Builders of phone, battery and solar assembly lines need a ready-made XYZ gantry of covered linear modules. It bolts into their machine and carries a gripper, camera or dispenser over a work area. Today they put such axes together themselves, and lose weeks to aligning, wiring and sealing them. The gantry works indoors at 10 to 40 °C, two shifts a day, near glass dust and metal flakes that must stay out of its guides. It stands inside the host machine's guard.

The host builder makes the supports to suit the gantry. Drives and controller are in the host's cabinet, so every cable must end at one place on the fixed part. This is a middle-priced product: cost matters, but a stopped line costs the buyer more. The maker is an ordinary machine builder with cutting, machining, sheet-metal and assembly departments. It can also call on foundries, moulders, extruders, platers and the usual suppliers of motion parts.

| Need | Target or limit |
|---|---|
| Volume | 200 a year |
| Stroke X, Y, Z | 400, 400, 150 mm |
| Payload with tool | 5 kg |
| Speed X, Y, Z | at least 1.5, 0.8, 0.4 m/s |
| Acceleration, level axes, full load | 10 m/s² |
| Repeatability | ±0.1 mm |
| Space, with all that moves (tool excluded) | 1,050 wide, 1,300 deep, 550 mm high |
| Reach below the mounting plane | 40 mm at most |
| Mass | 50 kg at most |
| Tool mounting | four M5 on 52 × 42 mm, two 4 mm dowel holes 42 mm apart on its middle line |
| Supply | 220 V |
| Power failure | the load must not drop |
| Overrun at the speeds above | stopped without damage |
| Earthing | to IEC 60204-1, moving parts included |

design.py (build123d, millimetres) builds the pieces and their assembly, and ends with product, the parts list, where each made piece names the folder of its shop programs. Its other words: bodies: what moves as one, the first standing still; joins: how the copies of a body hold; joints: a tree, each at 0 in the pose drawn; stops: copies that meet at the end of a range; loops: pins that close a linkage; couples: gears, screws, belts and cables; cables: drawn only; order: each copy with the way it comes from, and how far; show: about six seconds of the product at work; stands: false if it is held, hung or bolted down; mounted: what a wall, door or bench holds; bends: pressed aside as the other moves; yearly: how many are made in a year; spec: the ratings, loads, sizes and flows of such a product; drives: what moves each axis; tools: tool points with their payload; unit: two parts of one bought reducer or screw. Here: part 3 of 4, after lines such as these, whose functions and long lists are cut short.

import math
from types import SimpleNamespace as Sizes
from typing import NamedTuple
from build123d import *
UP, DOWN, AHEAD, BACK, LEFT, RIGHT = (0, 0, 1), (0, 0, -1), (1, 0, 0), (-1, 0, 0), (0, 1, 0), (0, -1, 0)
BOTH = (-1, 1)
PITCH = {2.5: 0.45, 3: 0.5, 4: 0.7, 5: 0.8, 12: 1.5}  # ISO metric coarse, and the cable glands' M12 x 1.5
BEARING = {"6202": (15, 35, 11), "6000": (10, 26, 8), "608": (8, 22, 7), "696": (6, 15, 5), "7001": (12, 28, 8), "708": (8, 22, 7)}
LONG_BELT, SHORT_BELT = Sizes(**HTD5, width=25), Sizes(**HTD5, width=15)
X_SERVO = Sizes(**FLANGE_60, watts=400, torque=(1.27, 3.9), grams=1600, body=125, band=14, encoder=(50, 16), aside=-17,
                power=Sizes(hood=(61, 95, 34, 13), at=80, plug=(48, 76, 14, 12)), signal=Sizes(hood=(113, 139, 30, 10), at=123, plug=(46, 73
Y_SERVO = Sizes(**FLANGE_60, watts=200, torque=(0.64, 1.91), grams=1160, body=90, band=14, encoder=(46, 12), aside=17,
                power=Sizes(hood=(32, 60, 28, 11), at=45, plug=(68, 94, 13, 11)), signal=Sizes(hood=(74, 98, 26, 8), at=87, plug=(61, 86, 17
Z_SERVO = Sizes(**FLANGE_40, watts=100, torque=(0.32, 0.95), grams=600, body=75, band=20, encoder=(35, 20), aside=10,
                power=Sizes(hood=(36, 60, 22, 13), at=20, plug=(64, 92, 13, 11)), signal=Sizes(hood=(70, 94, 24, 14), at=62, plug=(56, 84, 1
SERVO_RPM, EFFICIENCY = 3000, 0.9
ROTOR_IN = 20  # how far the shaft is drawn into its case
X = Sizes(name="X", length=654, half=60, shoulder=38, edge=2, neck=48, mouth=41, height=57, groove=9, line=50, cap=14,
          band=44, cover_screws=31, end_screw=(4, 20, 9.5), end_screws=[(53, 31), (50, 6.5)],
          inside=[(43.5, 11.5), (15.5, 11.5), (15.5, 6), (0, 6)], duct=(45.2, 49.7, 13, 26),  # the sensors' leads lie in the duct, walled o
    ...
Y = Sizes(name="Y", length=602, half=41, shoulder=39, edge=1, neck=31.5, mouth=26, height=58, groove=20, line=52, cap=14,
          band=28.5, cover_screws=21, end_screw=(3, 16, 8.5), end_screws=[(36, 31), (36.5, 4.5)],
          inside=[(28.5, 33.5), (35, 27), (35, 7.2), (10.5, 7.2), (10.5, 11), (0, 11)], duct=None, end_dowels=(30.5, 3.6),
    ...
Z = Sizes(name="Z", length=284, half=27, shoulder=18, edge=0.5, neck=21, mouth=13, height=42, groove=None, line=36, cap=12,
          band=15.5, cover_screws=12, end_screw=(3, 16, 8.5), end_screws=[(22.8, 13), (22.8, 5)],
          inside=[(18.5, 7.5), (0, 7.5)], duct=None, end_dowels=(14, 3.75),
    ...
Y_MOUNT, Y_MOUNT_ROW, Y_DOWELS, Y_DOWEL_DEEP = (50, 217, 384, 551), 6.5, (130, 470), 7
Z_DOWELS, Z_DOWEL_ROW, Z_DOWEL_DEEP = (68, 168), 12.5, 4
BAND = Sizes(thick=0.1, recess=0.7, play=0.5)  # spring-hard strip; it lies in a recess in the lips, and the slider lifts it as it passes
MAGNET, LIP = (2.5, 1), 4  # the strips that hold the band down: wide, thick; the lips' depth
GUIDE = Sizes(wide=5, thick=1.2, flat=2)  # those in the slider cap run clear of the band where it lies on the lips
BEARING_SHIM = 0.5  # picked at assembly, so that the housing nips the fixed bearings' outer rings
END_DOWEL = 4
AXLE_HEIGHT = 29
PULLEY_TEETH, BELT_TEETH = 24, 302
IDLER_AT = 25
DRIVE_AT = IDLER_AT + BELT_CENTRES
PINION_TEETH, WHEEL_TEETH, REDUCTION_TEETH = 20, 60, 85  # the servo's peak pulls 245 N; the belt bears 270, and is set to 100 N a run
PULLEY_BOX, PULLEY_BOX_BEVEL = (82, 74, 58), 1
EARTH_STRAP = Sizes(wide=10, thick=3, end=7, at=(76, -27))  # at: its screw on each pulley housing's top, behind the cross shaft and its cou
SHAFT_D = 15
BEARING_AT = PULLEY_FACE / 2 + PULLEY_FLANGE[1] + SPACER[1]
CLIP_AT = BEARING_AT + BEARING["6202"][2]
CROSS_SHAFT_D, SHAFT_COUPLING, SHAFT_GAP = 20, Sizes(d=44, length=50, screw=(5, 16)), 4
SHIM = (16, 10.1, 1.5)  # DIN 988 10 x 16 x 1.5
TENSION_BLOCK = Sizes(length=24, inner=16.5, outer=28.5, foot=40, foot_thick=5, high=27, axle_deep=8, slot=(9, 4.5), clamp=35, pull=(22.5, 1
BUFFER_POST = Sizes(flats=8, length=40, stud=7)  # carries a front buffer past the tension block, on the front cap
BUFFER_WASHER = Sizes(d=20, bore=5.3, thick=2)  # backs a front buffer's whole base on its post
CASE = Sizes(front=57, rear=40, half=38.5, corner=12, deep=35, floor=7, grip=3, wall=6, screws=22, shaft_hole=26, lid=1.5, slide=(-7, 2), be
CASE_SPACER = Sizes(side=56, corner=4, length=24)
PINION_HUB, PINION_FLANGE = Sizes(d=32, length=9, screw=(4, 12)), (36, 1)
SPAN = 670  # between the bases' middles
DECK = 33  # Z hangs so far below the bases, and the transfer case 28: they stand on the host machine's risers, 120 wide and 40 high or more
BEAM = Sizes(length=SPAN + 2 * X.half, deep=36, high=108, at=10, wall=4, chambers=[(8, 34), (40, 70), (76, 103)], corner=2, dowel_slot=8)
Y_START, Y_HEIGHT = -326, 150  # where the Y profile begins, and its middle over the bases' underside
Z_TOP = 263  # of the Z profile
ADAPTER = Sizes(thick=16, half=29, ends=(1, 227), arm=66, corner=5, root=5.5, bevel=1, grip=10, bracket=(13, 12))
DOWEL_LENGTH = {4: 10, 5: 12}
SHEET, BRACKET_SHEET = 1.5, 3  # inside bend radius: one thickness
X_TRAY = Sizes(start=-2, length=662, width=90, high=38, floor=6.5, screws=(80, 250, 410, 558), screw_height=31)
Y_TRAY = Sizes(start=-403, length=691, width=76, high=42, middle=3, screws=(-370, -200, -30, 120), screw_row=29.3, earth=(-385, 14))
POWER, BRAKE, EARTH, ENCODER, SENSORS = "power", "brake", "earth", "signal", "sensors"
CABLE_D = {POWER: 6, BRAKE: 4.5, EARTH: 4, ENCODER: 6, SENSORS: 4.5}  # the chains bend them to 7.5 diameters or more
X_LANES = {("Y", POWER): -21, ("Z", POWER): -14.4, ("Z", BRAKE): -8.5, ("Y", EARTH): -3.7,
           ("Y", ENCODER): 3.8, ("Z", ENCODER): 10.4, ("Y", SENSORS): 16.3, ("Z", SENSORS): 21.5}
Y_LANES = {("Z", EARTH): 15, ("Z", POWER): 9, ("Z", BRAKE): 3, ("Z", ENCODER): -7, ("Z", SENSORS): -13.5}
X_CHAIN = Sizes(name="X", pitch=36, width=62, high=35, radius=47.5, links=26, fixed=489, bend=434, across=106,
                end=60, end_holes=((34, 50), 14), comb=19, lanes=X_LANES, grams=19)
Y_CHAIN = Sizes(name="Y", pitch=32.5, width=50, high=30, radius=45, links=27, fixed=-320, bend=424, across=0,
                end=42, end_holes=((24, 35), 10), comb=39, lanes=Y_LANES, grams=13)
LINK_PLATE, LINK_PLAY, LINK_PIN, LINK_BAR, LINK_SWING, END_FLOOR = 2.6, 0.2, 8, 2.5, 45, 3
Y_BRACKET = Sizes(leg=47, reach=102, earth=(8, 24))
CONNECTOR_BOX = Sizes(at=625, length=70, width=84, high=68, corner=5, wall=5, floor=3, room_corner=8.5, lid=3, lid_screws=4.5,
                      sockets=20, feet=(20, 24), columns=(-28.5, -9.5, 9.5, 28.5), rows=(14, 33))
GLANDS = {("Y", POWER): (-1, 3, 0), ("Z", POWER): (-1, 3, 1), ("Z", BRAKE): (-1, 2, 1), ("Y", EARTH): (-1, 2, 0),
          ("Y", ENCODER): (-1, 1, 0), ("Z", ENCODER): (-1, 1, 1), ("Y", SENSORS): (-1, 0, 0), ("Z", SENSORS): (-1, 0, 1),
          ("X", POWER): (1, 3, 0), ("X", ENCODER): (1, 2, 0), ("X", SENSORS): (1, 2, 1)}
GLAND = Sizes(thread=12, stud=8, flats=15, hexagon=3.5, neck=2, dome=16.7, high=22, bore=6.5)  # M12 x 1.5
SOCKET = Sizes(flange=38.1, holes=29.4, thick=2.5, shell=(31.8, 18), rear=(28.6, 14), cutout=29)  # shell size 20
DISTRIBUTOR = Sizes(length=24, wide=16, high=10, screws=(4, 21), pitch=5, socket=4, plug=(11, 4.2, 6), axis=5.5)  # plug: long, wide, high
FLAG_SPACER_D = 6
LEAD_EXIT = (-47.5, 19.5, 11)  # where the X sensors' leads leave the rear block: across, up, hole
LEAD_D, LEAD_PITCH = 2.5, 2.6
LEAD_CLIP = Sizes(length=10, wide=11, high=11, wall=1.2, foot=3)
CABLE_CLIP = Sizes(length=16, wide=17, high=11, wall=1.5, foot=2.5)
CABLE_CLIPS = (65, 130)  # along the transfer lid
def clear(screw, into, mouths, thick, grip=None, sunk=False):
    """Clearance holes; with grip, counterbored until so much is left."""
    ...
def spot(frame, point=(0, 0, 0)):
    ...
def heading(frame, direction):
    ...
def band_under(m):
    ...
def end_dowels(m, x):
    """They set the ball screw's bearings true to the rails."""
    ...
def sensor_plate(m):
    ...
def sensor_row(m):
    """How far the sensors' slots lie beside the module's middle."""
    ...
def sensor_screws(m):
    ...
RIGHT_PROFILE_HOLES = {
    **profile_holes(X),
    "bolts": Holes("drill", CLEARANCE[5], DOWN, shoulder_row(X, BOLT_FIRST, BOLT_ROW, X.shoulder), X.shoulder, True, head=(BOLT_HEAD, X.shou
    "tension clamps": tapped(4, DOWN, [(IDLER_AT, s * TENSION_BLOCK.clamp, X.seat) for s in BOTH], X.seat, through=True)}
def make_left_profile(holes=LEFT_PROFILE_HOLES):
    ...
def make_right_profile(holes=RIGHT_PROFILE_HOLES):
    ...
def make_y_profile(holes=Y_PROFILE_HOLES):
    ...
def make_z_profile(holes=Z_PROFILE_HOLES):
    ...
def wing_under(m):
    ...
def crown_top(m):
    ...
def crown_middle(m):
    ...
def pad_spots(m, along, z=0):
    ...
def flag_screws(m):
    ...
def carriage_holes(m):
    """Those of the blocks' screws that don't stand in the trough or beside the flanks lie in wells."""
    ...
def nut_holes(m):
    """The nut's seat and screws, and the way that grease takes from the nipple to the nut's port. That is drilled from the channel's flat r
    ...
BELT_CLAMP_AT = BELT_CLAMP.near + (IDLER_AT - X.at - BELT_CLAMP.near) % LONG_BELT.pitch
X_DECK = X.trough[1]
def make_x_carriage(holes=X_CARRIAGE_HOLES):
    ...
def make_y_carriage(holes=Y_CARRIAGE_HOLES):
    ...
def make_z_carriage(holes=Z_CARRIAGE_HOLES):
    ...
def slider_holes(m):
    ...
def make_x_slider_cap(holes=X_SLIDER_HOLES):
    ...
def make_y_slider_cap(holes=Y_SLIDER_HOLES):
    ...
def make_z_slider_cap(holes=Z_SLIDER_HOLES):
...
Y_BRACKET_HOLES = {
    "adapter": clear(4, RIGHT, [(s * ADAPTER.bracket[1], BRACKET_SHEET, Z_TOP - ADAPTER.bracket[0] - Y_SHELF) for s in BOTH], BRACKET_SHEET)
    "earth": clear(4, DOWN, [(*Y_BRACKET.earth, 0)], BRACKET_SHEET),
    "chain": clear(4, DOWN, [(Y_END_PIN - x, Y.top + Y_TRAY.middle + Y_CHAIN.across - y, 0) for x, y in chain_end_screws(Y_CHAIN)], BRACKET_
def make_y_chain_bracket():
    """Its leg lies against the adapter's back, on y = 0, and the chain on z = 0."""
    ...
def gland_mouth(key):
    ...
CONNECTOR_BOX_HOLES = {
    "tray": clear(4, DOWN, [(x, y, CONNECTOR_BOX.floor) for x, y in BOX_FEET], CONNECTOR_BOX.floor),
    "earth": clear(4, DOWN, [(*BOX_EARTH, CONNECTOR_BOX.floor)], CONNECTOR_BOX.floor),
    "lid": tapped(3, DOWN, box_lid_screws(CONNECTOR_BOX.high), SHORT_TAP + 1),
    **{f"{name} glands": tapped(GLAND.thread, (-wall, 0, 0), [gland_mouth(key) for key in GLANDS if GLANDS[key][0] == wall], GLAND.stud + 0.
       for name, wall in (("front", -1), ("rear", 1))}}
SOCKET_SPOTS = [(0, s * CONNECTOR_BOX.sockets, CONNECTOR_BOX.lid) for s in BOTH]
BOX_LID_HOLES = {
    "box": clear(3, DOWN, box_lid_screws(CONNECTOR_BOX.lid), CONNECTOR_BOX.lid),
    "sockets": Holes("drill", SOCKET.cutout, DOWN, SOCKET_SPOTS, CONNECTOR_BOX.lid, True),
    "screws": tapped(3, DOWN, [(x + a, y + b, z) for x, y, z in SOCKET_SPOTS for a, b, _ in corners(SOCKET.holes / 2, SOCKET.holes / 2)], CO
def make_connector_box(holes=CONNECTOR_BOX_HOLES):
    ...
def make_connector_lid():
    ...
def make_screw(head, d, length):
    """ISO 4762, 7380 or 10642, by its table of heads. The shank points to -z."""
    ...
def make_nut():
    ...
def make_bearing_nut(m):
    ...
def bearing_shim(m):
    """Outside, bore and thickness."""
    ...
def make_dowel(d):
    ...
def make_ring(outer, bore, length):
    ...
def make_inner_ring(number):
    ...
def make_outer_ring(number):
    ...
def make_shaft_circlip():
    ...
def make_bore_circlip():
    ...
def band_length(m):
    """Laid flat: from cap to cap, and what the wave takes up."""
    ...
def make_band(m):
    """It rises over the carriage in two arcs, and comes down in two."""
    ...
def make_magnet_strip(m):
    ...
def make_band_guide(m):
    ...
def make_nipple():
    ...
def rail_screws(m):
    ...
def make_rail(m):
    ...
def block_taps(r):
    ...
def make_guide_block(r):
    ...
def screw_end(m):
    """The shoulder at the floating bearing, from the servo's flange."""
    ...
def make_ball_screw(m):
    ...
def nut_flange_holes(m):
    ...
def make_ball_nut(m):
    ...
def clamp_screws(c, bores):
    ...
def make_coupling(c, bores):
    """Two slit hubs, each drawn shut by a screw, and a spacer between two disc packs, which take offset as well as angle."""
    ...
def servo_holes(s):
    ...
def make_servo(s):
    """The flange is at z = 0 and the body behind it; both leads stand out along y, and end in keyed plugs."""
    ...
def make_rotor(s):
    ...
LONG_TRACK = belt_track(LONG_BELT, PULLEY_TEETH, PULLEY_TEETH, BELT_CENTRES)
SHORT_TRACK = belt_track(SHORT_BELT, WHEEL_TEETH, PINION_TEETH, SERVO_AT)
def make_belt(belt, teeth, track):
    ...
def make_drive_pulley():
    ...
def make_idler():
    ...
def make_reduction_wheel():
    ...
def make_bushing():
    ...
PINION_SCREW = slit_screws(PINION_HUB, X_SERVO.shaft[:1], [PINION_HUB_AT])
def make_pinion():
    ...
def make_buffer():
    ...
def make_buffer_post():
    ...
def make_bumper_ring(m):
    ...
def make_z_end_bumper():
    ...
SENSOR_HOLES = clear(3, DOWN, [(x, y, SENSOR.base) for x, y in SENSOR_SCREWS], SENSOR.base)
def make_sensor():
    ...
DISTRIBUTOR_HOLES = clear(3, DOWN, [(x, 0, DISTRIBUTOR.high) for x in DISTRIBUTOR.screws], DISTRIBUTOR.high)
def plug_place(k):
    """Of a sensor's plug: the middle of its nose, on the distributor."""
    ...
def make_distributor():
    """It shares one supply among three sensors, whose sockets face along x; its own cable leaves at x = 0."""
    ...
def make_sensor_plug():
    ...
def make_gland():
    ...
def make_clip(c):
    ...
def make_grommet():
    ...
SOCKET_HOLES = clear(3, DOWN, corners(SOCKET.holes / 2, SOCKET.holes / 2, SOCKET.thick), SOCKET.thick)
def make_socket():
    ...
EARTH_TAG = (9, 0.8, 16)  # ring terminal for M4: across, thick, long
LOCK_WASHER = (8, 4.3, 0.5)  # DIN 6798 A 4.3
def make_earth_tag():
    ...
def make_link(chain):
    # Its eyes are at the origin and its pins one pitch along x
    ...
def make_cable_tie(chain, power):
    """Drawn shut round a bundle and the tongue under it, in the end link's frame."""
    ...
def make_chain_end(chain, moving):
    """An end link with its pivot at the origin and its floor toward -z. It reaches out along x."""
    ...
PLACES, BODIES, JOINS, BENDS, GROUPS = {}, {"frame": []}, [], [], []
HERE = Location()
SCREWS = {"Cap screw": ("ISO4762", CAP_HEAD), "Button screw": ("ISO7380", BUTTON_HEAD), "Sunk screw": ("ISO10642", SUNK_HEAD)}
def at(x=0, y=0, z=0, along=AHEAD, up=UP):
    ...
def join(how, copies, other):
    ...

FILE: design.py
class Unit:
    """Copies that are put together aside. Places and sides are given in the unit's own frame."""

    def __init__(self, name, frame, body):
        self.name, self.frame, self.body, self.steps = name, frame, body, []

    def at(self, place, body):
        """The same unit, for pieces of another body or about another origin."""
        view = Unit(self.name, self.frame * place, body)
        view.steps = self.steps
        return view

    def copies(self, piece, places, body=None):
        first = len(PLACES.setdefault(piece, []))
        PLACES[piece] += [self.frame * place for place in places]
        names = [f"{piece}-{n + 1}" for n in range(first, len(PLACES[piece]))]
        BODIES.setdefault(body or self.body, []).extend(names)
        return names

    def step(self, names, side, travel):
        self.steps.append({"put": names, "from": heading(self.frame, side), "travel": travel} if self.steps else {"put": names})

    def put(self, piece, *places, side=UP, travel=60, body=None):
        names = self.copies(piece, places or [HERE], body)
        self.step(names, side, travel)
        return names

    def pair(self, fixed, turning, place, side, travel, body):
        """Both parts of a bought unit; the second belongs to body."""
        names = self.copies(fixed, [place]) + self.copies(turning, [place], body)
        self.step(names, side, travel)
        return names

    def lay(self, piece, place, how, body=None):
        names = self.copies(piece, [place], body)
        self.steps.append({"put": names, "in_place": how})
        return names

    def screw(self, kind, length, holes, *places, behind=2):
        """A screw into each of the holes of the pieces at these places."""
        sunk, out = holes.head[1] if holes.head else 0, -Vector(holes.into)
        places = places or [HERE]
        seats = [place * Plane(Vector(mouth) - out * sunk, z_dir=out).location for place in places for mouth in holes.mouths]
        return self.put(f"{kind} M{holes.screw}x{length}", *seats, side=heading(places[0], out), travel=length + sunk + behind)

    def bolt(self, length, holes, place, thick):
        """Button screws down through so much sheet, with self-locking nuts."""
        self.screw("Button screw", length, holes, place)
        self.put("Nut M4", *[place * at(x, y, z - thick, up=DOWN) for x, y, z in holes.mouths], side=DOWN, travel=10)

    def fit(self, unit, side, travel):
        GROUPS.append({"group": unit.name, "steps": unit.steps})
        self.step(["@" + unit.name], side, travel)


def rails_and_sensors(unit, m, sensors=True):
    """The master rail is pushed to its shoulder. The second is only snugged, and tightened behind the carriage as that is run along it."""
    rails = [at(m.rail_from, y, m.seat) for y in m.rails]
    unit.put(f"{m.name} rail", *rails, **(dict(side=AHEAD, travel=m.length) if m is Y else {}))
    unit.screw("Cap screw", m.rail.screw, rail_screws(m), *rails)
    unit.magnets = unit.put(f"{m.name} magnet strip", *[at(0, s * (m.mouth + MAGNET[0] / 2), band_under(m)) for s in BOTH])
    join("glue", unit.magnets, unit.main)
    if sensors:
        top = m.shoulder + sensor_plate(m).thick
        plates = [at(x, -sensor_row(m), m.shoulder if way > 0 else top, (way, 0, 0), (0, 0, way)) for x, way in m.sensors]
        forks = [at(x, -sensor_row(m), top, (way, 0, 0)) for x, way in m.sensors]
        unit.put("X sensor plate" if m is X else "Sensor plate", *plates)
        unit.screw("Button screw", 10, clear(3, DOWN, [(x, y, top) for x, y, _ in sensor_screws(m)], sensor_plate(m).thick))
        unit.put("Sensor", *forks)
        unit.screw("Button screw", 8, SENSOR_HOLES, *forks)


def slide(unit, m, body, flag=True):
    """A carriage with its flag, and its guide blocks, which are pushed to their shoulders."""
    car = Unit(f"{unit.name} carriage", unit.frame * at(m.at), body)
    car.main, = car.put(f"{m.name} carriage")
    car.put(f"{m.name} guide block", *[at(x, y, m.seat) for x in m.blocks for y in m.rails], side=DOWN)
    for name, holes in carriage_holes(m).items():
        if name in ("blocks", "wells"):
            car.screw("Cap screw", m.block_screw, holes)
    if flag:
        if m.flag_spacer:
            car.put("Flag spacer", *[at(*hole, up=RIGHT) for hole in flag_screws(m)], side=RIGHT)
        place = at(m.flag, -m.wing[1] - m.flag_spacer, crown_middle(m), up=RIGHT)
        car.put("Flag", place, side=RIGHT)
        car.screw("Button screw", 8 + m.flag_spacer, FLAG_HOLES["screws"], place)
    return car


def close_up(unit, m, body):
    """The band, over two guides on the carriage and under two in the slider cap. Its clamps are tightened last of all."""
    name, guide = f"{m.name} band", f"{m.name} band guide"
    clamps = [at(x, 0, band_under(m) + BAND.thick) for x in (-m.cap / 2, m.length + m.cap / 2)]
    moving = unit.at(at(m.at), body)
    crests = moving.put(guide, *[at(x, 0, crown_top(m)) for x in m.guides[1:3]])
    join("glue", crests, unit.car.main)
    band, = unit.put(name)
    join("magnet", unit.magnets, band)
    cap = Unit(f"{unit.name} slider cap", moving.frame, body)
    cap.main, = cap.put(f"{m.name} slider cap")
    noses = cap.put(guide, *[at(x, 0, wing_under(m), up=DOWN) for x in m.guides[::3]], side=DOWN)
    join("glue", noses, cap.main)
    moving.fit(cap, UP, 60)
    moving.screw("Sunk screw", m.cap_screw, slider_holes(m)["screws"])
    unit.put(f"{m.name} cover clamp", *clamps)
    unit.screw("Button screw", 6, clamp_holes(m), *clamps)
    BENDS.extend([band, other] for other in (unit.car.main, cap.main, *crests, *noses))


def distributor(unit, place):
    """With the plugs of its three sensors."""
    block, = unit.put("Distributor", place, side=heading(place, UP), travel=30)
    unit.screw("Button screw", 16, DISTRIBUTOR_HOLES, place)
    join("snap", unit.put("Sensor plug", *[place * at(*plug_place(k)) for k in range(3)], side=heading(place, AHEAD), travel=8), block)
    unit.distributor = unit.frame * place


def axle(x):
    """An axis across a base; z points toward the right one."""
    return at(x, 0, AXLE_HEIGHT, up=RIGHT)


def idler_unit(base, body):
    unit = Unit(f"{base.name} idler", base.frame * axle(IDLER_AT), body)
    unit.turns, (unit.main,) = body, unit.put("Idler pulley")
    pin, = unit.put("Idler axle", body="frame")
    for s in BOTH:
        outer, inner = unit.pair("Bearing 6000 outer", "Bearing 6000 inner", at(z=s * IDLER_BEARING_AT, up=(0, 0, s)), (0, 0, s), 30, "frame")
        join("press", [outer], unit.main)
        join("press", [inner], pin)
        unit.put("Shim", at(z=s * PULLEY_HALF, up=(0, 0, s)), side=(0, 0, s), travel=15, body="frame")
    unit.frame, unit.body = base.frame * at(IDLER_AT, 0, X.seat), "frame"
    for piece, side in (("Left tension block", LEFT), ("Right tension block", RIGHT)):
        unit.put(piece, side=side, travel=30)
    return unit


def drive_unit(base, shaft):
    unit = Unit(f"{base.name} drive", base.frame * at(X.length + X.cap), "frame")
    unit.put("Pulley housing")
    unit.frame = base.frame * axle(DRIVE_AT)
    unit.main, = unit.put("Drive pulley", side=BACK, travel=80, body="drive shaft")
    unit.shaft, = unit.put(shaft, travel=140, body="drive shaft")  # the pulley lies on a sleeve that reaches through the housing's bore
    join("press", [unit.shaft], unit.main)
    for s in BOTH:
        out = (0, 0, s)
        unit.put("Pulley spacer", at(z=s * PULLEY_HALF, up=out), side=out, travel=70, body="drive shaft")
        unit.pair("Bearing 6202 outer", "Bearing 6202 inner", at(z=s * BEARING_AT, up=out), out, 70, "drive shaft")
        unit.put("Bore circlip", at(z=s * CLIP_AT, up=out), side=out, travel=50)
        unit.put("Shaft circlip", at(z=s * CLIP_AT, up=out), side=out, travel=50, body="drive shaft")
    unit.frame = base.frame * at(X.length)
    block, = unit.put("Rear block", side=BACK)
    join("press", unit.put("Grommet", at(X.cap, *LEAD_EXIT[:2], UP, AHEAD), side=AHEAD, travel=15), block)
    unit.screw("Cap screw", 20, REAR_BLOCK_HOLES["housing"])
    unit.buffers = unit.put("Buffer", *[at(*hole, UP, BACK) for hole in buffer_spots(0)], side=BACK, travel=20)
    return unit


def belt_module(side, s):
    base = Unit(f"{side.lower()} base", at(s * SPAN / 2, X.cap, DECK, along=LEFT), "frame")
    base.main, = base.put(f"{side} profile")
    rails_and_sensors(base, X, sensors=s < 0)
    base.car = car = slide(base, X, "bridge", flag=s < 0)
    join("press", car.put("Dowel 5", *[at(x, y, X.top - DOWEL_LENGTH[5] / 2) for x, y, _ in FOOT_HOLES["dowel"].mouths]), car.main)
    base.fit(car, AHEAD, 200)
    base.idler = idler_unit(base, f"{side.lower()} idler")
    base.fit(base.idler, UP, 60)
    base.screw("Cap screw", 12, clear(4, DOWN, [(x, y, z + TENSION_BLOCK.foot_thick) for x, y, z in RIGHT_PROFILE_HOLES["tension clamps"].mouths], TENSION_BLOCK.foot_thick))
    base.drive = drive_unit(base, f"{side} drive shaft")
    base.fit(base.drive, AHEAD, 40)
    base.screw("Cap screw", X.end_screw[1], REAR_BLOCK_HOLES["screws"], at(X.length))
    clamp, plate = base.at(at(X.at + BELT_CLAMP_AT, 0, X_DECK), "bridge"), at(z=CLAMP_HIGH)
    base.clamp, = clamp.put("Belt clamp")
    base.belt, = base.lay("Long belt", axle(IDLER_AT), "threaded")
    clamp.put("Belt plate", plate)
    clamp.screw("Button screw", 25, BELT_PLATE_HOLES["screws"], plate)
    front = Unit(f"{base.name} front cap", base.frame, "frame")
    front.put("Front cap")
    front.put("Buffer post", *[at(*hole, UP, AHEAD) for hole in buffer_spots(0)], side=AHEAD, travel=20)
    base.fit(front, BACK, 60)
    base.screw("Cap screw", X.end_screw[1], FRONT_CAP_HOLES["screws"])
    base.screw("Cap screw", 35, FRONT_CAP_HOLES["tension"])
    base.put("Buffer washer", *[at(*end, UP, AHEAD) for end in buffer_spots(BUFFER_POST.length)], side=AHEAD, travel=10)
    base.buffers = base.put("Buffer", *[at(*end, UP, AHEAD) for end in buffer_spots(BUFFER_POST.length + BUFFER_WASHER.thick)], side=AHEAD, travel=10)
    close_up(base, X, "bridge")
    return base


TILTED = at(DRIVE_AT, 0, AXLE_HEIGHT) * Rot(0, -CASE.tilt, 0)
CASE_FRAME = TILTED * at(y=CASE_AT, up=LEFT)
WHEEL_FRAME = TILTED * at(up=RIGHT) * at(z=WHEEL_AT)
X_MOTOR = TILTED * at(SERVO_AT, CASE_AT, 0, UP, LEFT)

def transfer_drive(base):
    """The X servo and its reduction, on the left base."""
    lid, pinion_at = CASE_FRAME * at(z=CASE.deep), WHEEL_FRAME * at(SERVO_AT)
    base.put("Case spacer", at(DRIVE_AT, BOX_HALF, AXLE_HEIGHT, up=LEFT), side=LEFT, travel=80)
    base.put("Transfer case", CASE_FRAME, side=LEFT)
    base.screw("Cap screw", 35, CASE_HOLES["housing"], CASE_FRAME)
    _, bushing = base.at(HERE, "drive shaft").pair("Reduction wheel", "Bushing", WHEEL_FRAME, LEFT, 40, "drive shaft")
    join("clamp", [base.drive.shaft], bushing)
    servo = Unit("X servo", base.frame, "frame")
    _, rotor = servo.pair("X servo", "X rotor", X_MOTOR, UP, 0, "X rotor")
    servo.body = "X rotor"
    join("clamp", [rotor], *servo.put("Pinion", pinion_at, side=LEFT))
    servo.screw("Cap screw", PINION_HUB.screw[1], PINION_SCREW, pinion_at)
    base.fit(servo, RIGHT, 40)
    base.put("Nut plate", CASE_FRAME * at(SERVO_AT, 0, CASE.floor), side=LEFT)
    base.screw("Cap screw", 20, servo_holes(X_SERVO), X_MOTOR, behind=X_SERVO.body)
    # Endless. With the servo slid in by 7, the way round the wheel and the pinion's flange is 423 long, and the belt 425; it is drawn as tensioned
    base.lay("Short belt", WHEEL_FRAME, "wound")
    base.screw("Cap screw", 20, CASE_HOLES["jack"], CASE_FRAME)
    cover, = base.put("Transfer lid", lid, side=LEFT)
    base.screw("Button screw", 8, LID_HOLES["screws"], lid)
    join("glue", base.put("Cable clip", *[lid * at(x, 0, CASE.lid) for x in CABLE_CLIPS], side=LEFT), cover)
    distributor(base, at(DRIVE_AT + DISTRIBUTOR.length / 2, BOX_HALF + CASE_SPACER.length / 2, AXLE_HEIGHT + CASE_SPACER.side / 2, BACK))


def screw_module(m, frame, body, moving):
    n, stack, turning = m.name, drive_stack(m), f"{m.name} screw"
    line = at(-stack.profile, 0, m.axis, DOWN, AHEAD)
    unit = Unit(f"{n} module", frame, body)
    unit.motor = frame * line
    unit.main, = unit.put(f"{n} profile")
    rails_and_sensors(unit, m)
    join("glue", unit.put("Lead clip", *[at(x, -m.half, m.lead_row, up=RIGHT) for x in m.clips], side=RIGHT), unit.main)
    distributor(unit, at(m.distributor, -m.half, m.lead_row, up=RIGHT))
    for x, way in ((0, BACK), (m.length, AHEAD)):
        pins = [at(x - DOWEL_LENGTH[END_DOWEL] / 2, y, z, UP, AHEAD) for _, y, z in end_dowels(m, x)]
        join("press", unit.put(f"Dowel {END_DOWEL}", *pins, side=way, travel=15), unit.main)

    unit.car = car = slide(unit, m, moving)
    car.put("Grease nipple", at(*nut_holes(m)["nipple"].mouths[0], up=LEFT), side=LEFT, travel=15)
    car.frame, nut = frame, line * at(z=stack.profile + m.at + m.body[0])
    spindle, _ = pair = car.copies(f"{n} ball screw", [line], turning) + car.copies(f"{n} ball nut", [nut])
    car.step(pair, BACK, m.length + 40)
    car.screw("Cap screw", m.nut_screw[1], nut_flange_holes(m), nut)
    unit.fit(car, BACK, m.length + 40)

    block = Unit(f"{n} bearing block", frame, body)
    seat_name, = block.put(f"{n} bearing block")
    join("glue", block.put(f"{n} bumper", line * at(z=stack.profile - m.recess), side=AHEAD), seat_name)
    # The floating bearing is pressed on while the screw's drive end is bare, and stands on the anvil. The far bumper of Y doesn't pass it, and goes on first
    if m is Y:
        bumper = unit.put("Y bumper", line * at(z=stack.profile + m.length - m.bumper[2]), side=AHEAD)
    _, inner = unit.pair(f"Bearing {m.floating} outer", f"Bearing {m.floating} inner", line * at(z=screw_end(m)), AHEAD, 20, turning)
    join("press", [inner], spindle)
    unit.fit(block, BACK, 100)
    unit.screw("Cap screw", m.end_screw[1], bearing_block_holes(m)["screws"])
    for z in (stack.bearings + BEARING[m.fixed][2], stack.bearings):
        unit.pair(f"Bearing {m.fixed} outer", f"Bearing {m.fixed} inner", line * at(z=z), BACK, 60, turning)
    unit.put(f"{n} lock nut", line * at(z=stack.lock_nut), side=BACK, body=turning)
    unit.put(f"{n} bearing shim", line * at(z=stack.bearings - BEARING_SHIM), side=BACK)
    unit.put(f"{n} coupling housing", line * at(z=stack.housing), side=BACK)
    unit.screw("Cap screw", m.housing_bolt[1], housing_holes(m)["block"], line * at(z=stack.housing))
    unit.put(f"{n} motor plate", line, side=BACK)

    servo = Unit(f"{n} servo", frame, body)
    _, rotor = servo.pair(f"{n} servo", f"{n} rotor", line, UP, 0, turning)
    hubs = line * at(z=stack.coupling) * Rot(0, 0, m.key_turn)
    coupling, = servo.put(f"{n} coupling", hubs, side=AHEAD, body=turning)
    join("clamp", [rotor, spindle], coupling)
    servo.body = turning
    servo.screw("Cap screw", m.coupling.screw[1], clamp_screws(m.coupling, (m.servo.shaft[0], m.drive_end)), hubs)
    unit.fit(servo, BACK, 60)
    unit.screw("Cap screw", m.servo.flange + m.plate[2] + 11, servo_holes(m.servo), line, behind=m.servo.body)

    if m is Y:
        join("glue", bumper, *unit.put("Y end cap", at(m.length), side=AHEAD))
    else:
        cap, pockets = Unit("Z end cap", frame * at(m.length), body), END_BUMPER_POCKETS
        cap.main, = cap.put("Z end cap")
        join("glue", cap.put("Z end bumper", *[at(pockets.depth, y, z, UP, BACK) for _, y, z in pockets.mouths], side=BACK), cap.main)
        unit.fit(cap, AHEAD, 60)
    unit.screw("Cap screw", m.end_screw[1], end_cap_holes(m)["screws"], at(m.length))
    close_up(unit, m, moving)
    return unit


def link_angles(chain, travel=0):
    """How far each link is turned up from the tray, when the moving end has gone so far."""
    bend = chain.bend + travel / 2
    for _ in range(8):
        bend += (moving_pin(chain) + travel - chain_pins(chain, bend)[-1][0]) / 2
    pins = chain_pins(chain, bend)
    return [math.degrees(math.atan2(abs(b[1] - a[1]), b[0] - a[0])) for a, b in zip(pins, pins[1:])]


def cable_chain(unit, chain, m, frame, tray_body, carrier):
    # The links snap into each other, and each turns on its pins. Those that never leave the tray or the upper run
    # ride with the body that holds their end
    pins, angles = chain_pins(chain, chain.bend), link_angles(chain)
    first = sum(a < 0.001 for a in link_angles(chain, m.travel[0]))
    last = sum(a < 179.999 for a in link_angles(chain, m.travel[1]))
    bodies = [tray_body] * first + [f"{chain.name} link {k + 1}" for k in range(first, last)] + [carrier] * (chain.links - last)
    places = [frame * Location((x, 0, z), (0, -a, 0)) for (x, z), a in zip(pins, angles)]
    names = [unit.lay(f"{chain.name} chain link", place, "opened", body)[0] for place, body in zip(places, bodies)]
    for link, next_link in zip(names[last:], names[last + 1:] + [f"{chain.name} chain moving end-1"]):
        join("linked", [link], next_link)
    ends = {"fixed": (frame * at(along=BACK), tray_body), "moving": (frame * at(moving_pin(chain), 0, 2 * chain.radius, BACK), carrier)}
    for end, (place, body) in ends.items():
        for tie in ("power tie", "signal tie"):
            join("tie", unit.lay(f"{chain.name} {tie}", place, "tied", body), f"{chain.name} chain {end} end-1")
    bends = {k: angles[k] - angles[k - 1] for k in range(first, last)}
    axis = heading(frame, RIGHT)
    hinges = [{"name": bodies[k], "type": "hinge", "on": bodies[k - 1], "moves": bodies[k], "at": spot(places[k]), "axis": axis,
               "range": [round(-bend, 3), round(LINK_SWING - bend, 3)], "limp": True} for k, bend in bends.items()]

    def pose(travel):
        now = link_angles(chain, travel)
        return {bodies[k]: round(now[k] - now[k - 1] - bend, 3) for k, bend in bends.items()}

    return Sizes(hinges=hinges, loop={"between": [bodies[last - 1], carrier], "at": spot(places[last]), "axis": axis}, pose=pose,
                 links=list(zip(bodies, places)), pitch=chain.pitch)


def chain_end_holes(spots):
    return clear(4, DOWN, [(x, y, z + END_FLOOR) for x, y, z in spots], END_FLOOR)


def earth_stud(unit, place, length, angles, through=0):
    """Ring terminals on a toothed washer, under a screw of their own; it has a nut behind so much metal, or a thread. Gives each terminal's frame."""
    side, tags = heading(place, UP), [place * at(z=LOCK_WASHER[2] + k * EARTH_TAG[1]) * Rot(0, 0, a) for k, a in enumerate(angles)]
    stack = LOCK_WASHER[2] + len(tags) * EARTH_TAG[1]
    unit.put("Lock washer", place, side=side, travel=10)
    for tag in tags:
        unit.put("Earth tag", tag, side=side, travel=10)
    hole = clear(4, DOWN, [(0, 0, stack)], stack)
    if through:
        unit.bolt(length, hole, place, stack + through)
    else:
        unit.screw("Button screw", length, hole, place)
    return tags


# The bases, joined by the cross shaft. Once they are bolted down, it lifts out with both couplings slid outward
left, right = belt_module("Left", -1), belt_module("Right", 1)
transfer_drive(left)
gantry = left.at(left.frame.inverse(), "drive shaft")
CROSS_AXIS = at(0, X.cap + DRIVE_AT, DECK + AXLE_HEIGHT, LEFT, AHEAD)
COUPLING_AT = CROSS_SHAFT_LENGTH / 2 + (SHAFT_GAP + SHAFT_COUPLING.length) / 2
COUPLINGS = [CROSS_AXIS * at(z=-COUPLING_AT), CROSS_AXIS * at(z=COUPLING_AT, along=BACK, up=DOWN)]
gantry.put("Shaft coupling", COUPLINGS[0], side=AHEAD)
gantry.put("Cross shaft", CROSS_AXIS, side=AHEAD)
gantry.put("Shaft coupling", COUPLINGS[1], side=AHEAD)
gantry.fit(right, AHEAD, 60)
gantry.screw("Cap screw", SHAFT_COUPLING.screw[1], clamp_screws(SHAFT_COUPLING, (SHAFT_D, CROSS_SHAFT_D)), *COUPLINGS)
join("clamp", [left.drive.shaft, "Cross shaft-1"], "Shaft coupling-1")
join("clamp", [right.drive.shaft, "Cross shaft-1"], "Shaft coupling-2")

# The bridge
BEAM_FRAME = at(0, BEAM_FRONT, DECK + BEAM_UNDER)
FEET = [base.frame * at(X.at, 0, X.top) for base in (left, right)]
gantry.body = "bridge"
beam = Unit("beam", HERE, "bridge")
beam.put("Cross beam", BEAM_FRAME)
beam.put("Foot plate", *FEET, side=DOWN)
beam.screw("Cap screw", 16, FOOT_HOLES["beam"], *FEET)
gantry.fit(beam, UP, 40)
gantry.screw("Cap screw", 20, FOOT_HOLES["carriage"], *FEET)

y_module = screw_module(Y, at(Y_START, BEAM_FRONT, DECK + Y_HEIGHT, up=RIGHT), "bridge", "head")
join("press", y_module.put("Dowel 5", *[at(x, 0, Y_DOWEL_DEEP - DOWEL_LENGTH[5]) for x in Y_DOWELS], side=DOWN), y_module.main)
join("press", y_module.put("Dowel 5", *[at(*pad) for pad in pad_spots(Y, [Y.at], Y.top - DOWEL_LENGTH[5] / 2)], body="head"), y_module.car.main)
gantry.fit(y_module, RIGHT, 140)
gantry.screw("Cap screw", 16, BEAM_HOLES["module"], BEAM_FRAME)

# The column
COLUMN = (Y_START + Y.at, BEAM_FRONT - Y.top)
Y_BRACKET_FRAME = at(*COLUMN, DECK + Y_SHELF)
z_module = screw_module(Z, at(COLUMN[0], COLUMN[1] - ADAPTER.thick, DECK + Z_TOP, DOWN, RIGHT), "head", "tool")
join("press", z_module.put("Dowel 4", *[at(x, Z_DOWEL_ROW, Z_DOWEL_DEEP - DOWEL_LENGTH[4]) for x in Z_DOWELS], side=DOWN), z_module.main)
z_module.put("Adapter", side=DOWN)
z_module.screw("Cap screw", 20, ADAPTER_HOLES["module"])
gantry.body = "head"
gantry.fit(z_module, RIGHT, 40)
gantry.screw("Cap screw", 20, ADAPTER_HOLES["slider"], z_module.frame)
gantry.put("Y chain bracket", Y_BRACKET_FRAME)
gantry.screw("Button screw", 10, Y_BRACKET_HOLES["adapter"], Y_BRACKET_FRAME)
HEAD_TAGS = earth_stud(gantry, Y_BRACKET_FRAME * at(*Y_BRACKET.earth), 10, [180], BRACKET_SHEET)

# The X tray, with the connector box and its chain. With the bridge forward, the chain reaches past the tray and stands on its links' stops
X_TRAY_FRAME = left.frame * at(0, X_TRAY_MIDDLE, X_TRAY.floor)
BOX_FRAME = X_TRAY_FRAME * at(CONNECTOR_BOX.at, 0, SHEET)
BOX_LID_FRAME = BOX_FRAME * at(z=CONNECTOR_BOX.high)
SOCKET_FRAMES = [BOX_LID_FRAME * at(*hole) for hole in SOCKET_SPOTS]
X_BRACKET_FRAME = FEET[0] * at(y=X.half)
X_CHAIN_FRAME = left.frame * at(X_CHAIN.fixed, X_CHAIN.across, X_TRAY.floor + SHEET + X_CHAIN.high / 2, BACK)
box = Unit("connector box", BOX_FRAME, "frame")
box.put("Connector box")
for way in (BACK, AHEAD):
    box.put("Gland", *[at(*gland_mouth(key), LEFT, way) for key in GLANDS if GLANDS[key][0] == way[0]], side=way, travel=15)
box_lid = Unit("connector lid", BOX_LID_FRAME, "frame")
box_lid.put("Connector lid")
for piece, hole in zip(("Signal socket", "Power socket"), SOCKET_SPOTS):
    box_lid.put(piece, at(*hole))
box_lid.screw("Button screw", 6, SOCKET_HOLES, *[at(*hole) for hole in SOCKET_SPOTS])
panel = Unit("X tray", HERE, "frame")
panel.put("X tray", X_TRAY_FRAME)
panel.fit(box, UP, 60)
panel.bolt(10, CONNECTOR_BOX_HOLES["tray"], BOX_FRAME, CONNECTOR_BOX.floor + SHEET)
BOX_TAGS = earth_stud(panel, BOX_FRAME * at(*BOX_EARTH, CONNECTOR_BOX.floor), 12, [180, 120], CONNECTOR_BOX.floor + SHEET)
panel.put("X chain fixed end", X_CHAIN_FRAME * at(along=BACK))
panel.bolt(10, chain_end_holes(X_TRAY_HOLES["chain"].mouths), X_TRAY_FRAME, END_FLOOR + SHEET)
gantry.body = "frame"
gantry.fit(panel, BACK, 120)
gantry.screw("Button screw", 10, X_TRAY_HOLES["base"], X_TRAY_FRAME)
# The strap that earths the right base goes on when the bridge has set the bases' distance
STRAP_FRAME = at(-EARTH_STRAP.at[1], X.cap + X.length + X.cap + EARTH_STRAP.at[0], DECK + PULLEY_BOX[2] + LOCK_WASHER[2])
gantry.put("Lock washer", *[STRAP_FRAME * at(s * SPAN / 2, 0, -LOCK_WASHER[2]) for s in BOTH], travel=10)
gantry.put("Earth strap", STRAP_FRAME)
gantry.screw("Button screw", 10, EARTH_STRAP_HOLES["screws"], STRAP_FRAME)
gantry.body = "bridge"
gantry.put("X chain bracket", X_BRACKET_FRAME, side=BACK, travel=120)
gantry.screw("Button screw", 10, X_BRACKET_HOLES["foot"], X_BRACKET_FRAME)
FOOT_TAGS = earth_stud(gantry, X_BRACKET_FRAME * at(*X_BRACKET_HOLES["earth"].mouths[0], up=LEFT), 12, [-135, -45, -90])
gantry.put("X chain moving end", X_CHAIN_FRAME * at(moving_pin(X_CHAIN), 0, 2 * X_CHAIN.radius, BACK))
gantry.bolt(12, chain_end_holes(X_BRACKET_HOLES["chain"].mouths), X_BRACKET_FRAME, END_FLOOR + BRACKET_SHEET)
x_chain = cable_chain(gantry, X_CHAIN, X, X_CHAIN_FRAME, "frame", "bridge")

# The Y tray and its chain
Y_TRAY_FRAME = BEAM_FRAME * at(0, Y_TRAY.middle, BEAM.high)
Y_CHAIN_FRAME = Y_TRAY_FRAME * at(Y_CHAIN.fixed, Y_CHAIN.across, SHEET + Y_CHAIN.high / 2)
gantry.put("Y tray", Y_TRAY_FRAME, side=LEFT, travel=120)
gantry.screw("Button screw", 8, Y_TRAY_HOLES["beam"], Y_TRAY_FRAME)
TRAY_TAGS = earth_stud(gantry, Y_TRAY_FRAME * at(*Y_TRAY.earth, SHEET), 10, [140])
gantry.put("Y chain fixed end", Y_CHAIN_FRAME * at(along=BACK))
gantry.screw("Button screw", 10, chain_end_holes(Y_TRAY_HOLES["chain"].mouths), Y_TRAY_FRAME)
gantry.body = "head"
gantry.put("Y chain moving end", Y_CHAIN_FRAME * at(moving_pin(Y_CHAIN), 0, 2 * Y_CHAIN.radius, BACK))
gantry.bolt(12, chain_end_holes(Y_BRACKET_HOLES["chain"].mouths), Y_BRACKET_FRAME, END_FLOOR + BRACKET_SHEET)
y_chain = cable_chain(gantry, Y_CHAIN, Y, Y_CHAIN_FRAME, "bridge", "head")

# The box is shut when the cables are in
gantry.body = "frame"
gantry.fit(box_lid, UP, 30)
gantry.screw("Button screw", 10, BOX_LID_HOLES["box"], BOX_LID_FRAME)


# ================================================================ cables
# Places are over the bases' underside.

BEND = 3.2  # radius, in diameters
UNDER_SERVO, BEHIND_SERVO, IN_TRAY = 110, 569.5, -385  # the height, y and x at which the cables pass the Y servo and reach their lanes
# Where each cable of the Z axis rises to the Y tray (x, and the height that it comes at), and where it turns off the Y chain (x)
Z_WAYS = {EARTH: (-412, 109, -307), POWER: (-412, 102, -300), BRAKE: (-412, 102, -293), ENCODER: (-420, 110, -286), SENSORS: (-428, 110, -278)}
OVER_CASE = (765, 92)  # where the X sensors' cable crosses the transfer case: along the base, up


def level(frame, point=(0, 0, 0)):
    return Vector(spot(frame, point)) - (0, 0, DECK)


def run(body, d, *points):
    """Straight lengths with round corners."""
    points = [Vector(p) + (0, 0, DECK) for p in points]
    ways = [(b - a).normalized() for a, b in zip(points, points[1:])]
    marks = [(points[0], ways[0])]
    for p, a, b in zip(points[1:], ways, ways[1:]):
        back = BEND * d * math.tan(math.radians(a.get_angle(b)) / 2)
        marks += [(p - a * back, a), (p + b * back, b)]
    marks.append((points[-1], ways[-1]))
    return [[body, [round(c, 2) for c in p], [round(c, 3) for c in way]] for k, (p, way) in enumerate(marks) if not k or (p - marks[k - 1][0]).length > 1]


def along_chain(chain, lane):
    return [[body, spot(place, (chain.pitch / 2, lane, 0)), heading(place, AHEAD)] for body, place in chain.links]


def lane_ends(frame, chain, key):
    """Where a cable passes the pins of the fixed and of the moving end."""
    return level(frame, (0, chain.lanes[key], 0)), level(frame, (moving_pin(chain), chain.lanes[key], 2 * chain.radius))


def out_of_box(key, *start):
    """From the back of its socket, or from start, through its gland."""
    (wall, _, row), (x, y, z), power = GLANDS[key], gland_mouth(key), key[1] in (POWER, BRAKE)
    along, across = wall * (3 + 5 * row), max(-9, min(9, (y - SOCKET_SPOTS[power][1]) / 2))
    start = start or (level(SOCKET_FRAMES[power], (along, across, -SOCKET.rear[1])), level(BOX_FRAME, (along, y, z)))
    return [*start, level(BOX_FRAME, (x + wall * (GLAND.high + 12), y, z))]


def through_x_chain(key, start, *points):
    d, (fixed, moving) = CABLE_D[key[1]], lane_ends(X_CHAIN_FRAME, X_CHAIN, key)
    return run("frame", d, *start, fixed + (0, 45, 0), fixed) + along_chain(x_chain, X_LANES[key]) + run("bridge", d, moving, *points)


def to_bridge(key, *points):
    """From the box through the X chain, and on under the Y servo."""
    moving = lane_ends(X_CHAIN_FRAME, X_CHAIN, key)[1]
    return through_x_chain(key, out_of_box(key), moving + (0, 45, 0), (moving.X, moving.Y + 75, UNDER_SERVO), *points)


def to_head(serves, *points, start=None):
    """On up behind the Y servo, through the Y chain, and round toward the column."""
    key, d, (riser, low, turn) = ("Z", serves), CABLE_D[serves], Z_WAYS[serves]
    fixed, moving = lane_ends(Y_CHAIN_FRAME, Y_CHAIN, key)
    behind = max(fixed.Y, BEHIND_SERVO)
    rise = (riser, behind, low), (riser, behind, fixed.Z), (IN_TRAY, fixed.Y, fixed.Z), fixed
    return ((run("bridge", d, *start, *rise) if start else to_bridge(key, *rise)) + along_chain(y_chain, Y_LANES[key])
            + run("head", d, moving, (turn, moving.Y, moving.Z), *points))


def plug(motor, servo, lead):
    """The back of a servo's plug."""
    lead = getattr(servo, lead)
    return level(motor, (servo.aside + lead.plug[3] / 2 - 1, lead.plug[1] - 6, -lead.at))


def x_servo_cable(serves, lane, rear):
    """Through the clips on the transfer lid, and round the case's end."""
    lead, case, out = getattr(X_SERVO, serves), left.frame * CASE_FRAME, CASE.deep + CASE.lid + CABLE_CLIP.foot + 3.5
    way = [(CABLE_CLIPS[0] - 22, lane, out), (CASE_END + 20, lane, out), *[(x, -X_SERVO.aside, z) for x, z in ((rear, -40), (rear, -lead.at), (SERVO_AT + lead.plug[1], -lead.at))]]
    return run("frame", CABLE_D[serves], *out_of_box(("X", serves)), *[level(case, point) for point in way])


def y_servo_cable(serves, *dip):
    end = plug(y_module.motor, Y_SERVO, serves)
    behind = end + (-28, 24, -18)
    return to_bridge(("Y", serves), *dip, (behind.X, behind.Y, dip[-1][2] if dip else UNDER_SERVO), behind, end)


def z_servo_cable(serves, lead, up=0):
    end = plug(z_module.motor, Z_SERVO, lead) + (0, 0, up)
    behind = end + (-55, 55, -47)
    return to_head(serves, (Z_WAYS[serves][2], behind.Y, behind.Z), behind, end)


def distributor_back(module):
    return level(module.distributor, (0, 0, DISTRIBUTOR.axis))


def x_sensors_cable():
    way, end, over = out_of_box(("X", SENSORS)), distributor_back(left), level(left.frame, (OVER_CASE[0], 0, OVER_CASE[1]))
    return run("frame", CABLE_D[SENSORS], *way[:-1], *[(x, over.Y, z) for x, z in ((way[-1].X, way[-1].Z), (way[-1].X, over.Z), (end.X, over.Z), (end.X, end.Z))], end)


def y_sensors_cable():
    end = distributor_back(y_module)
    return to_bridge(("Y", SENSORS), (lane_ends(X_CHAIN_FRAME, X_CHAIN, ("Y", SENSORS))[1].X, end.Y, end.Z), end)


def z_sensors_cable():
    end, moving = distributor_back(z_module), lane_ends(Y_CHAIN_FRAME, Y_CHAIN, ("Z", SENSORS))[1]
    return to_head(SENSORS, (Z_WAYS[SENSORS][2], moving.Y - 30, moving.Z), (end.X, end.Y, moving.Z), end)


def sensor_back(m, k):
    """Under a sensor, where its lead goes through the plate; in the module's frame."""
    x, way = m.sensors[k]
    hole = (X_SENSOR_PLATE_HOLES if m is X else SENSOR_PLATE_HOLES)["lead"].mouths[0]
    return x + way * hole[0], hole[1] - sensor_row(m), m.shoulder + sensor_plate(m).thick


def plug_back(module, k, out=0):
    x, y, z = plug_place(2 - k)
    return level(module.distributor, (x + DISTRIBUTOR.plug[0] + out, y, z))


def x_sensor_lead(k):
    """Over the pulley housing, in through the rear block, along the duct, and up to its sensor."""
    (x, y, z), turn, (across, up, _) = sensor_back(X, k), X.length + X.cap + 17 - 3 * k, LEAD_EXIT
    start, lane = plug_back(left, k), up + LEAD_PITCH * (k - 1)
    out, *way = [level(left.frame, point) for point in ((turn, across, lane), (X.length, across, lane), (x, across, lane - 1.5), (x, y, X.shoulder), (x, y, z))]
    return run("frame", LEAD_D, start, (start.X, out.Y, start.Z), (out.X, out.Y, start.Z), out, *way)


def sensor_lead(m, module, k):
    """Along the profile's side, through the clips."""
    x, y, z = sensor_back(m, k)
    lane = m.lead_row + (1 - k) * (LEAD_PITCH if k else DISTRIBUTOR.pitch)
    way = [(m.clips[0] - LEAD_CLIP.length, y, lane)] * bool(k) + [(x, y, lane), (x, y, z)]
    return run(module.body, LEAD_D, plug_back(module, k), *[plug_back(module, k, 8)] * bool(k), *[level(module.frame, point) for point in way])


def tag_end(tag, out=0):
    return level(tag, (EARTH_TAG[2] + out, 0, 2))


def earth_wires():
    """From the power socket to the box's stud, and through the X chain to the foot's; from there up to the Y tray's, and through the Y chain to the head's."""
    d, key = CABLE_D[EARTH], ("Y", EARTH)
    bridge, head = lane_ends(X_CHAIN_FRAME, X_CHAIN, key)[1], tag_end(HEAD_TAGS[0])
    start = out_of_box(key, tag_end(BOX_TAGS[0]), tag_end(BOX_TAGS[0], 8), level(BOX_FRAME, gland_mouth(key)) + (0, 15, 0))
    low, riser = tag_end(FOOT_TAGS[1], 9), tag_end(TRAY_TAGS[0], 19)
    return [run("frame", d, tag_end(BOX_TAGS[1]), tag_end(BOX_TAGS[1], 13.5), level(SOCKET_FRAMES[1], (0, 12, -SOCKET.rear[1]))),
            through_x_chain(key, start, bridge + (0, 37, 0), bridge + (20, 52, 8), tag_end(FOOT_TAGS[0], 30), tag_end(FOOT_TAGS[0])),
            run("bridge", d, tag_end(FOOT_TAGS[1]), low, (riser.X, riser.Y, low.Z), riser, tag_end(TRAY_TAGS[0])),
            to_head(EARTH, (Z_WAYS[EARTH][2], head.Y, head.Z), head, start=(tag_end(FOOT_TAGS[2]), tag_end(FOOT_TAGS[2], 14)))]


def cable(d, through, finish="black rubber"):
    return {"d": d, "finish": finish, "through": through}


# ================================================================ the work

def pick_and_place():
    moves = [((400, 40, 0), 1.1), ((400, 40, 140), 0.5), ((400, 40, 0), 0.5), ((150, 400, 0), 1.1), ((150, 400, 140), 0.5), ((150, 400, 0), 0.5), ((15, 10, 0), 1.3)]
    show, start = [], (0, 0, 0)
    for goal, seconds in moves:
        count = max(1, math.ceil(math.dist(start[:2], goal[:2]) / 20))
        for k in range(1, count + 1):
            share = (1 - math.cos(math.pi * k / count)) / 2
            x, y, z = [round(a + (b - a) * share, 2) for a, b in zip(start, goal)]
            show.append({"move": {"X": x, "Y": y, "Z": z, **x_chain.pose(x), **y_chain.pose(y)}, "seconds": round(seconds / count, 3), "steady": count > 1})
        start = goal
    return show


def placed(piece, shape):
    return [place * shape for place in PLACES[piece]]


def screws(kind, d, length):
    return placed(f"{kind} M{d}x{length}", make_screw(SCREWS[kind][1], d, length))


if __name__ == "__main__":
    assembly = Compound(children=[
        *placed("Left profile", make_left_profile()),  # Left profile
        *placed("Right profile", make_right_profile()),  # Right profile
        *placed("Y profile", make_y_profile()),  # Y profile
        *placed("Z profile", make_z_profile()),  # Z profile
        *placed("X carriage", make_x_carriage()),  # X carriage
        *placed("Y carriage", make_y_carriage()),  # Y carriage
        *placed("Z carriage", make_z_carriage()),  # Z carriage
        *placed("X slider cap", make_x_slider_cap()),  # X slider cap
        *placed("Y slider cap", make_y_slider_cap()),  # Y slider cap
        *placed("Z slider cap", make_z_slider_cap()),  # Z slider cap
        *placed("X cover clamp", make_x_cover_clamp()),  # X cover clamp
        *placed("Y cover clamp", make_y_cover_clamp()),  # Y cover clamp
        *placed("Z cover clamp", make_z_cover_clamp()),  # Z cover clamp
        *placed("Sensor plate", make_sensor_plate()),  # Sensor plate
        *placed("X sensor plate", make_x_sensor_plate()),  # X sensor plate
        *placed("Flag", make_flag()),  # Flag
        *placed("Front cap", make_front_cap()),  # Front cap
        *placed("Rear block", make_rear_block()),  # Rear block
        *placed("Pulley housing", make_pulley_housing()),  # Pulley housing
        *placed("Left tension block", make_left_tension_block()),  # Left tension block
        *placed("Right tension block", make_right_tension_block()),  # Right tension block
        *placed("Idler axle", make_idler_axle()),  # Idler axle
        *placed("Left drive shaft", make_left_drive_shaft()),  # Left drive shaft
        *placed("Right drive shaft", make_right_drive_shaft()),  # Right drive shaft
        *placed("Pulley spacer", make_pulley_spacer()),  # Pulley spacer
        *placed("Cross shaft", make_cross_shaft()),  # Cross shaft
        *placed("Earth strap", make_earth_strap()),  # Earth strap
        *placed("Belt clamp", make_belt_clamp()),  # Belt clamp
        *placed("Belt plate", make_belt_plate()),  # Belt plate
        *placed("Case spacer", make_case_spacer()),  # Case spacer
        *placed("Transfer case", make_transfer_case()),  # Transfer case
        *placed("Transfer lid", make_transfer_lid()),  # Transfer lid

        *placed("Nut plate", make_nut_plate()),  # Nut plate
        *placed("Y bearing block", make_y_bearing_block()),  # Y bearing block
        *placed("Z bearing block", make_z_bearing_block()),  # Z bearing block
        *placed("Y end cap", make_y_end_cap()),  # Y end cap
        *placed("Z end cap", make_z_end_cap()),  # Z end cap
        *placed("Y coupling housing", make_y_coupling_housing()),  # Y coupling housing
        *placed("Z coupling housing", make_z_coupling_housing()),  # Z coupling housing
        *placed("Y motor plate", make_y_motor_plate()),  # Y motor plate
        *placed("Z motor plate", make_z_motor_plate()),  # Z motor plate
        *placed("Foot plate", make_foot_plate()),  # Foot plate
        *placed("Cross beam", make_cross_beam()),  # Cross beam
        *placed("Adapter", make_adapter()),  # Adapter
        *placed("X tray", make_x_tray()),  # X tray
        *placed("Y tray", make_y_tray()),  # Y tray
        *placed("X chain bracket", make_x_chain_bracket()),  # X chain bracket
        *placed("Y chain bracket", make_y_chain_bracket()),  # Y chain bracket
        *placed("Connector box", make_connector_box()),  # Connector box
        *placed("Connector lid", make_connector_lid()),  # Connector lid
        *placed("X servo", make_servo(X_SERVO)),  # X servo
        *placed("X rotor", make_rotor(X_SERVO)),  # X rotor
        *placed("X rail", make_rail(X)),  # X rail
        *placed("X guide block", make_guide_block(X.rail)),  # X guide block
        *placed("X band", make_band(X)),  # X band
        *placed("X magnet strip", make_magnet_strip(X)),  # X magnet strip
        *placed("X band guide", make_band_guide(X)),  # X band guide
        *placed("Y servo", make_servo(Y_SERVO)),  # Y servo
        *placed("Y rotor", make_rotor(Y_SERVO)),  # Y rotor
        *placed("Y rail", make_rail(Y)),  # Y rail
        *placed("Y guide block", make_guide_block(Y.rail)),  # Y guide block
        *placed("Y band", make_band(Y)),  # Y band
        *placed("Y magnet strip", make_magnet_strip(Y)),  # Y magnet strip
        *placed("Y band guide", make_band_guide(Y)),  # Y band guide
        *placed("Z servo", make_servo(Z_SERVO)),  # Z servo
        *placed("Z rotor", make_rotor(Z_SERVO)),  # Z rotor
        *placed("Z rail", make_rail(Z)),  # Z rail
        *placed("Z guide block", make_guide_block(Z.rail)),  # Z guide block
        *placed("Z band", make_band(Z)),  # Z band
        *placed("Z magnet strip", make_magnet_strip(Z)),  # Z magnet strip
        *placed("Z band guide", make_band_guide(Z)),  # Z band guide
        *placed("Y ball screw", make_ball_screw(Y)),  # Y ball screw
        *placed("Y ball nut", make_ball_nut(Y)),  # Y ball nut
        *placed("Y lock nut", make_bearing_nut(Y)),  # Y lock nut
        *placed("Y bearing shim", make_ring(*bearing_shim(Y))),  # Y bearing shim
        *placed("Y coupling", make_coupling(Y.coupling, (Y_SERVO.shaft[0], Y.drive_end))),  # Y coupling
        *placed("Y bumper", make_bumper_ring(Y)),  # Y bumper
        *placed("Z ball screw", make_ball_screw(Z)),  # Z ball screw
        *placed("Z ball nut", make_ball_nut(Z)),  # Z ball nut
        *placed("Z lock nut", make_bearing_nut(Z)),  # Z lock nut
        *placed("Z bearing shim", make_ring(*bearing_shim(Z))),  # Z bearing shim
        *placed("Z coupling", make_coupling(Z.coupling, (Z_SERVO.shaft[0], Z.drive_end))),  # Z coupling
        *placed("Z bumper", make_bumper_ring(Z)),  # Z bumper
        *placed("Z end bumper", make_z_end_bumper()),  # Z end bumper
        *placed("Bearing 6202 outer", make_outer_ring("6202")),  # Bearing 6202 outer
        *placed("Bearing 6202 inner", make_inner_ring("6202")),  # Bearing 6202 inner
        *placed("Bearing 6000 outer", make_outer_ring("6000")),  # Bearing 6000 outer
        *placed("Bearing 6000 inner", make_inner_ring("6000")),  # Bearing 6000 inner
        *placed("Bearing 608 outer", make_outer_ring("608")),  # Bearing 608 outer
        *placed("Bearing 608 inner", make_inner_ring("608")),  # Bearing 608 inner
        *placed("Bearing 696 outer", make_outer_ring("696")),  # Bearing 696 outer
        *placed("Bearing 696 inner", make_inner_ring("696")),  # Bearing 696 inner
        *placed("Bearing 7001 outer", make_outer_ring("7001")),  # Bearing 7001 outer
        *placed("Bearing 7001 inner", make_inner_ring("7001")),  # Bearing 7001 inner
        *placed("Bearing 708 outer", make_outer_ring("708")),  # Bearing 708 outer
        *placed("Bearing 708 inner", make_inner_ring("708")),  # Bearing 708 inner
        *placed("Drive pulley", make_drive_pulley()),  # Drive pulley
        *placed("Idler pulley", make_idler()),  # Idler pulley
        *placed("Reduction wheel", make_reduction_wheel()),  # Reduction wheel
        *placed("Pinion", make_pinion()),  # Pinion
        *placed("Long belt", make_belt(LONG_BELT, BELT_TEETH, LONG_TRACK)),  # Long belt
        *placed("Short belt", make_belt(SHORT_BELT, REDUCTION_TEETH, SHORT_TRACK)),  # Short belt
        *placed("Shaft coupling", make_coupling(SHAFT_COUPLING, (SHAFT_D, CROSS_SHAFT_D))),  # Shaft coupling
        *placed("Bushing", make_bushing()),  # Bushing
        *placed("Shaft circlip", make_shaft_circlip()),  # Shaft circlip
        *placed("Bore circlip", make_bore_circlip()),  # Bore circlip
        *placed("Buffer", make_buffer()),  # Buffer
        *placed("Buffer post", make_buffer_post()),  # Buffer post
        *placed("Buffer washer", make_ring(BUFFER_WASHER.d, BUFFER_WASHER.bore, BUFFER_WASHER.thick)),  # Buffer washer
        *placed("Grease nipple", make_nipple()),  # Grease nipple
        *placed("Sensor", make_sensor()),  # Sensor
        *placed("Sensor plug", make_sensor_plug()),  # Sensor plug
        *placed("Distributor", make_distributor()),  # Distributor
        *placed("Flag spacer", make_ring(FLAG_SPACER_D, 3.2, Y.flag_spacer)),  # Flag spacer
        *placed("Signal socket", make_socket()),  # Signal socket
        *placed("Power socket", make_socket()),  # Power socket
        *placed("Earth tag", make_earth_tag()),  # Earth tag
        *placed("Lock washer", make_ring(*LOCK_WASHER)),  # Lock washer
        *placed("Shim", make_ring(*SHIM)),  # Shim
        *placed("Gland", make_gland()),  # Gland
        *placed("Lead clip", make_clip(LEAD_CLIP)),  # Lead clip
        *placed("Cable clip", make_clip(CABLE_CLIP)),  # Cable clip
        *placed("Grommet", make_grommet()),  # Grommet
        *placed("X power tie", make_cable_tie(X_CHAIN, True)),  # X power tie
        *placed("X signal tie", make_cable_tie(X_CHAIN, False)),  # X signal tie
        *placed("Y power tie", make_cable_tie(Y_CHAIN, True)),  # Y power tie
        *placed("Y signal tie", make_cable_tie(Y_CHAIN, False)),  # Y signal tie
        *placed("X chain link", make_link(X_CHAIN)),  # X chain link
        *placed("X chain fixed end", make_chain_end(X_CHAIN, False)),  # X chain fixed end
        *placed("X chain moving end", make_chain_end(X_CHAIN, True)),  # X chain moving end
        *placed("Y chain link", make_link(Y_CHAIN)),  # Y chain link
        *placed("Y chain fixed end", make_chain_end(Y_CHAIN, False)),  # Y chain fixed end
        *placed("Y chain moving end", make_chain_end(Y_CHAIN, True)),  # Y chain moving end
        *placed("Dowel 4", make_dowel(4)),  # Dowel 4
        *placed("Dowel 5", make_dowel(5)),  # Dowel 5
        *placed("Nut M4", make_nut()),  # Nut M4
        *screws("Button screw", 3, 6),  # Button screw M3x6
        *screws("Button screw", 3, 8),  # Button screw M3x8
        *screws("Button screw", 3, 10),  # Button screw M3x10
        *screws("Button screw", 3, 16),  # Button screw M3x16
        *screws("Button screw", 4, 10),  # Button screw M4x10
        *screws("Button screw", 4, 12),  # Button screw M4x12
        *screws("Button screw", 4, 25),  # Button screw M4x25
        *screws("Cap screw", 2.5, 8),  # Cap screw M2.5x8
        *screws("Cap screw", 3, 8),  # Cap screw M3x8
        *screws("Cap screw", 3, 12),  # Cap screw M3x12
        *screws("Cap screw", 3, 16),  # Cap screw M3x16
        *screws("Cap screw", 4, 12),  # Cap screw M4x12
        *screws("Cap screw", 4, 20),  # Cap screw M4x20
        *screws("Cap screw", 4, 25),  # Cap screw M4x25
        *screws("Cap screw", 4, 35),  # Cap screw M4x35
        *screws("Cap screw", 5, 16),  # Cap screw M5x16
        *screws("Cap screw", 5, 20),  # Cap screw M5x20
        *screws("Cap screw", 5, 30),  # Cap screw M5x30
        *screws("Cap screw", 5, 35),  # Cap screw M5x35
        *screws("Sunk screw", 3, 10),  # Sunk screw M3x10
        *screws("Sunk screw", 3, 12),  # Sunk screw M3x12
    ])


def made(material, finish, *names):
    return {name: {"folder": name.lower().replace(" ", "_"), "material": material, "finish": finish} for name in names}


def bought(name, material, finish, grams, **more):
    return {"bought": name, "material": material, "finish": finish, "grams": round(grams, 2), **more}


def thread(male, d, pitch, start, end):
    return {"male": male, "d": d, "pitch": pitch, "from": list(start), "to": list(end)}


def stud(d, length):
    return thread(True, d, PITCH[d], (0, 0, 0), (0, 0, -length))


def axis_units(m, s):
    """The servo, the guide and the seal of one axis."""
    r, band = m.rail, band_length(m)
    servo = f"AC servo motor {s.frame} mm, 220 V {s.watts} W, {s.torque[0]} N m, {SERVO_RPM} rpm, with serial encoder" + (" and 24 V holding brake" if m is Z else "")
    guide = f"profile rail and carriage {r.name}, {m.rail_length} long, {r.kn} kN, blocks with lubricant reservoirs"
    taps = [thread(False, 3, PITCH[3], (x, y, z), (x, y, z - r.deep)) for x, y, z in block_taps(r)]
    shaft = 0.006 * s.shaft[0] ** 2 * (ROTOR_IN + s.shaft[1])
    return {f"{m.name} servo": bought(servo, "aluminium A380", BLACK, s.grams - shaft),
            f"{m.name} rotor": bought(servo, "steel C45", "steel", shaft),
            f"{m.name} rail": bought(guide, "bearing steel 100Cr6", "steel", r.grams_mm * m.rail_length),
            f"{m.name} guide block": bought(guide, "bearing steel 100Cr6", "steel", r.grams, threads=taps),
            f"{m.name} band": bought(f"sealing band of hardened and tempered magnetic stainless steel {2 * m.band:g} x {BAND.thick}, cut to {band:.1f} and punched",
                                     "stainless steel 420", STAINLESS, 0.0077 * 2 * m.band * BAND.thick * band, flexible=True),
            f"{m.name} magnet strip": bought(f"self-adhesive rubber magnet strip {MAGNET[0]} x {MAGNET[1]}, {m.length} long", "rubber", "black rubber", 0.0037 * math.prod(MAGNET) * m.length),
            f"{m.name} band guide": bought(f"self-adhesive nylon glide strip {GUIDE.wide} x {GUIDE.thick}, {2 * m.band - 1:g} long", "PA6", "white plastic", 0.002 * GUIDE.wide * GUIDE.thick * m.band)}
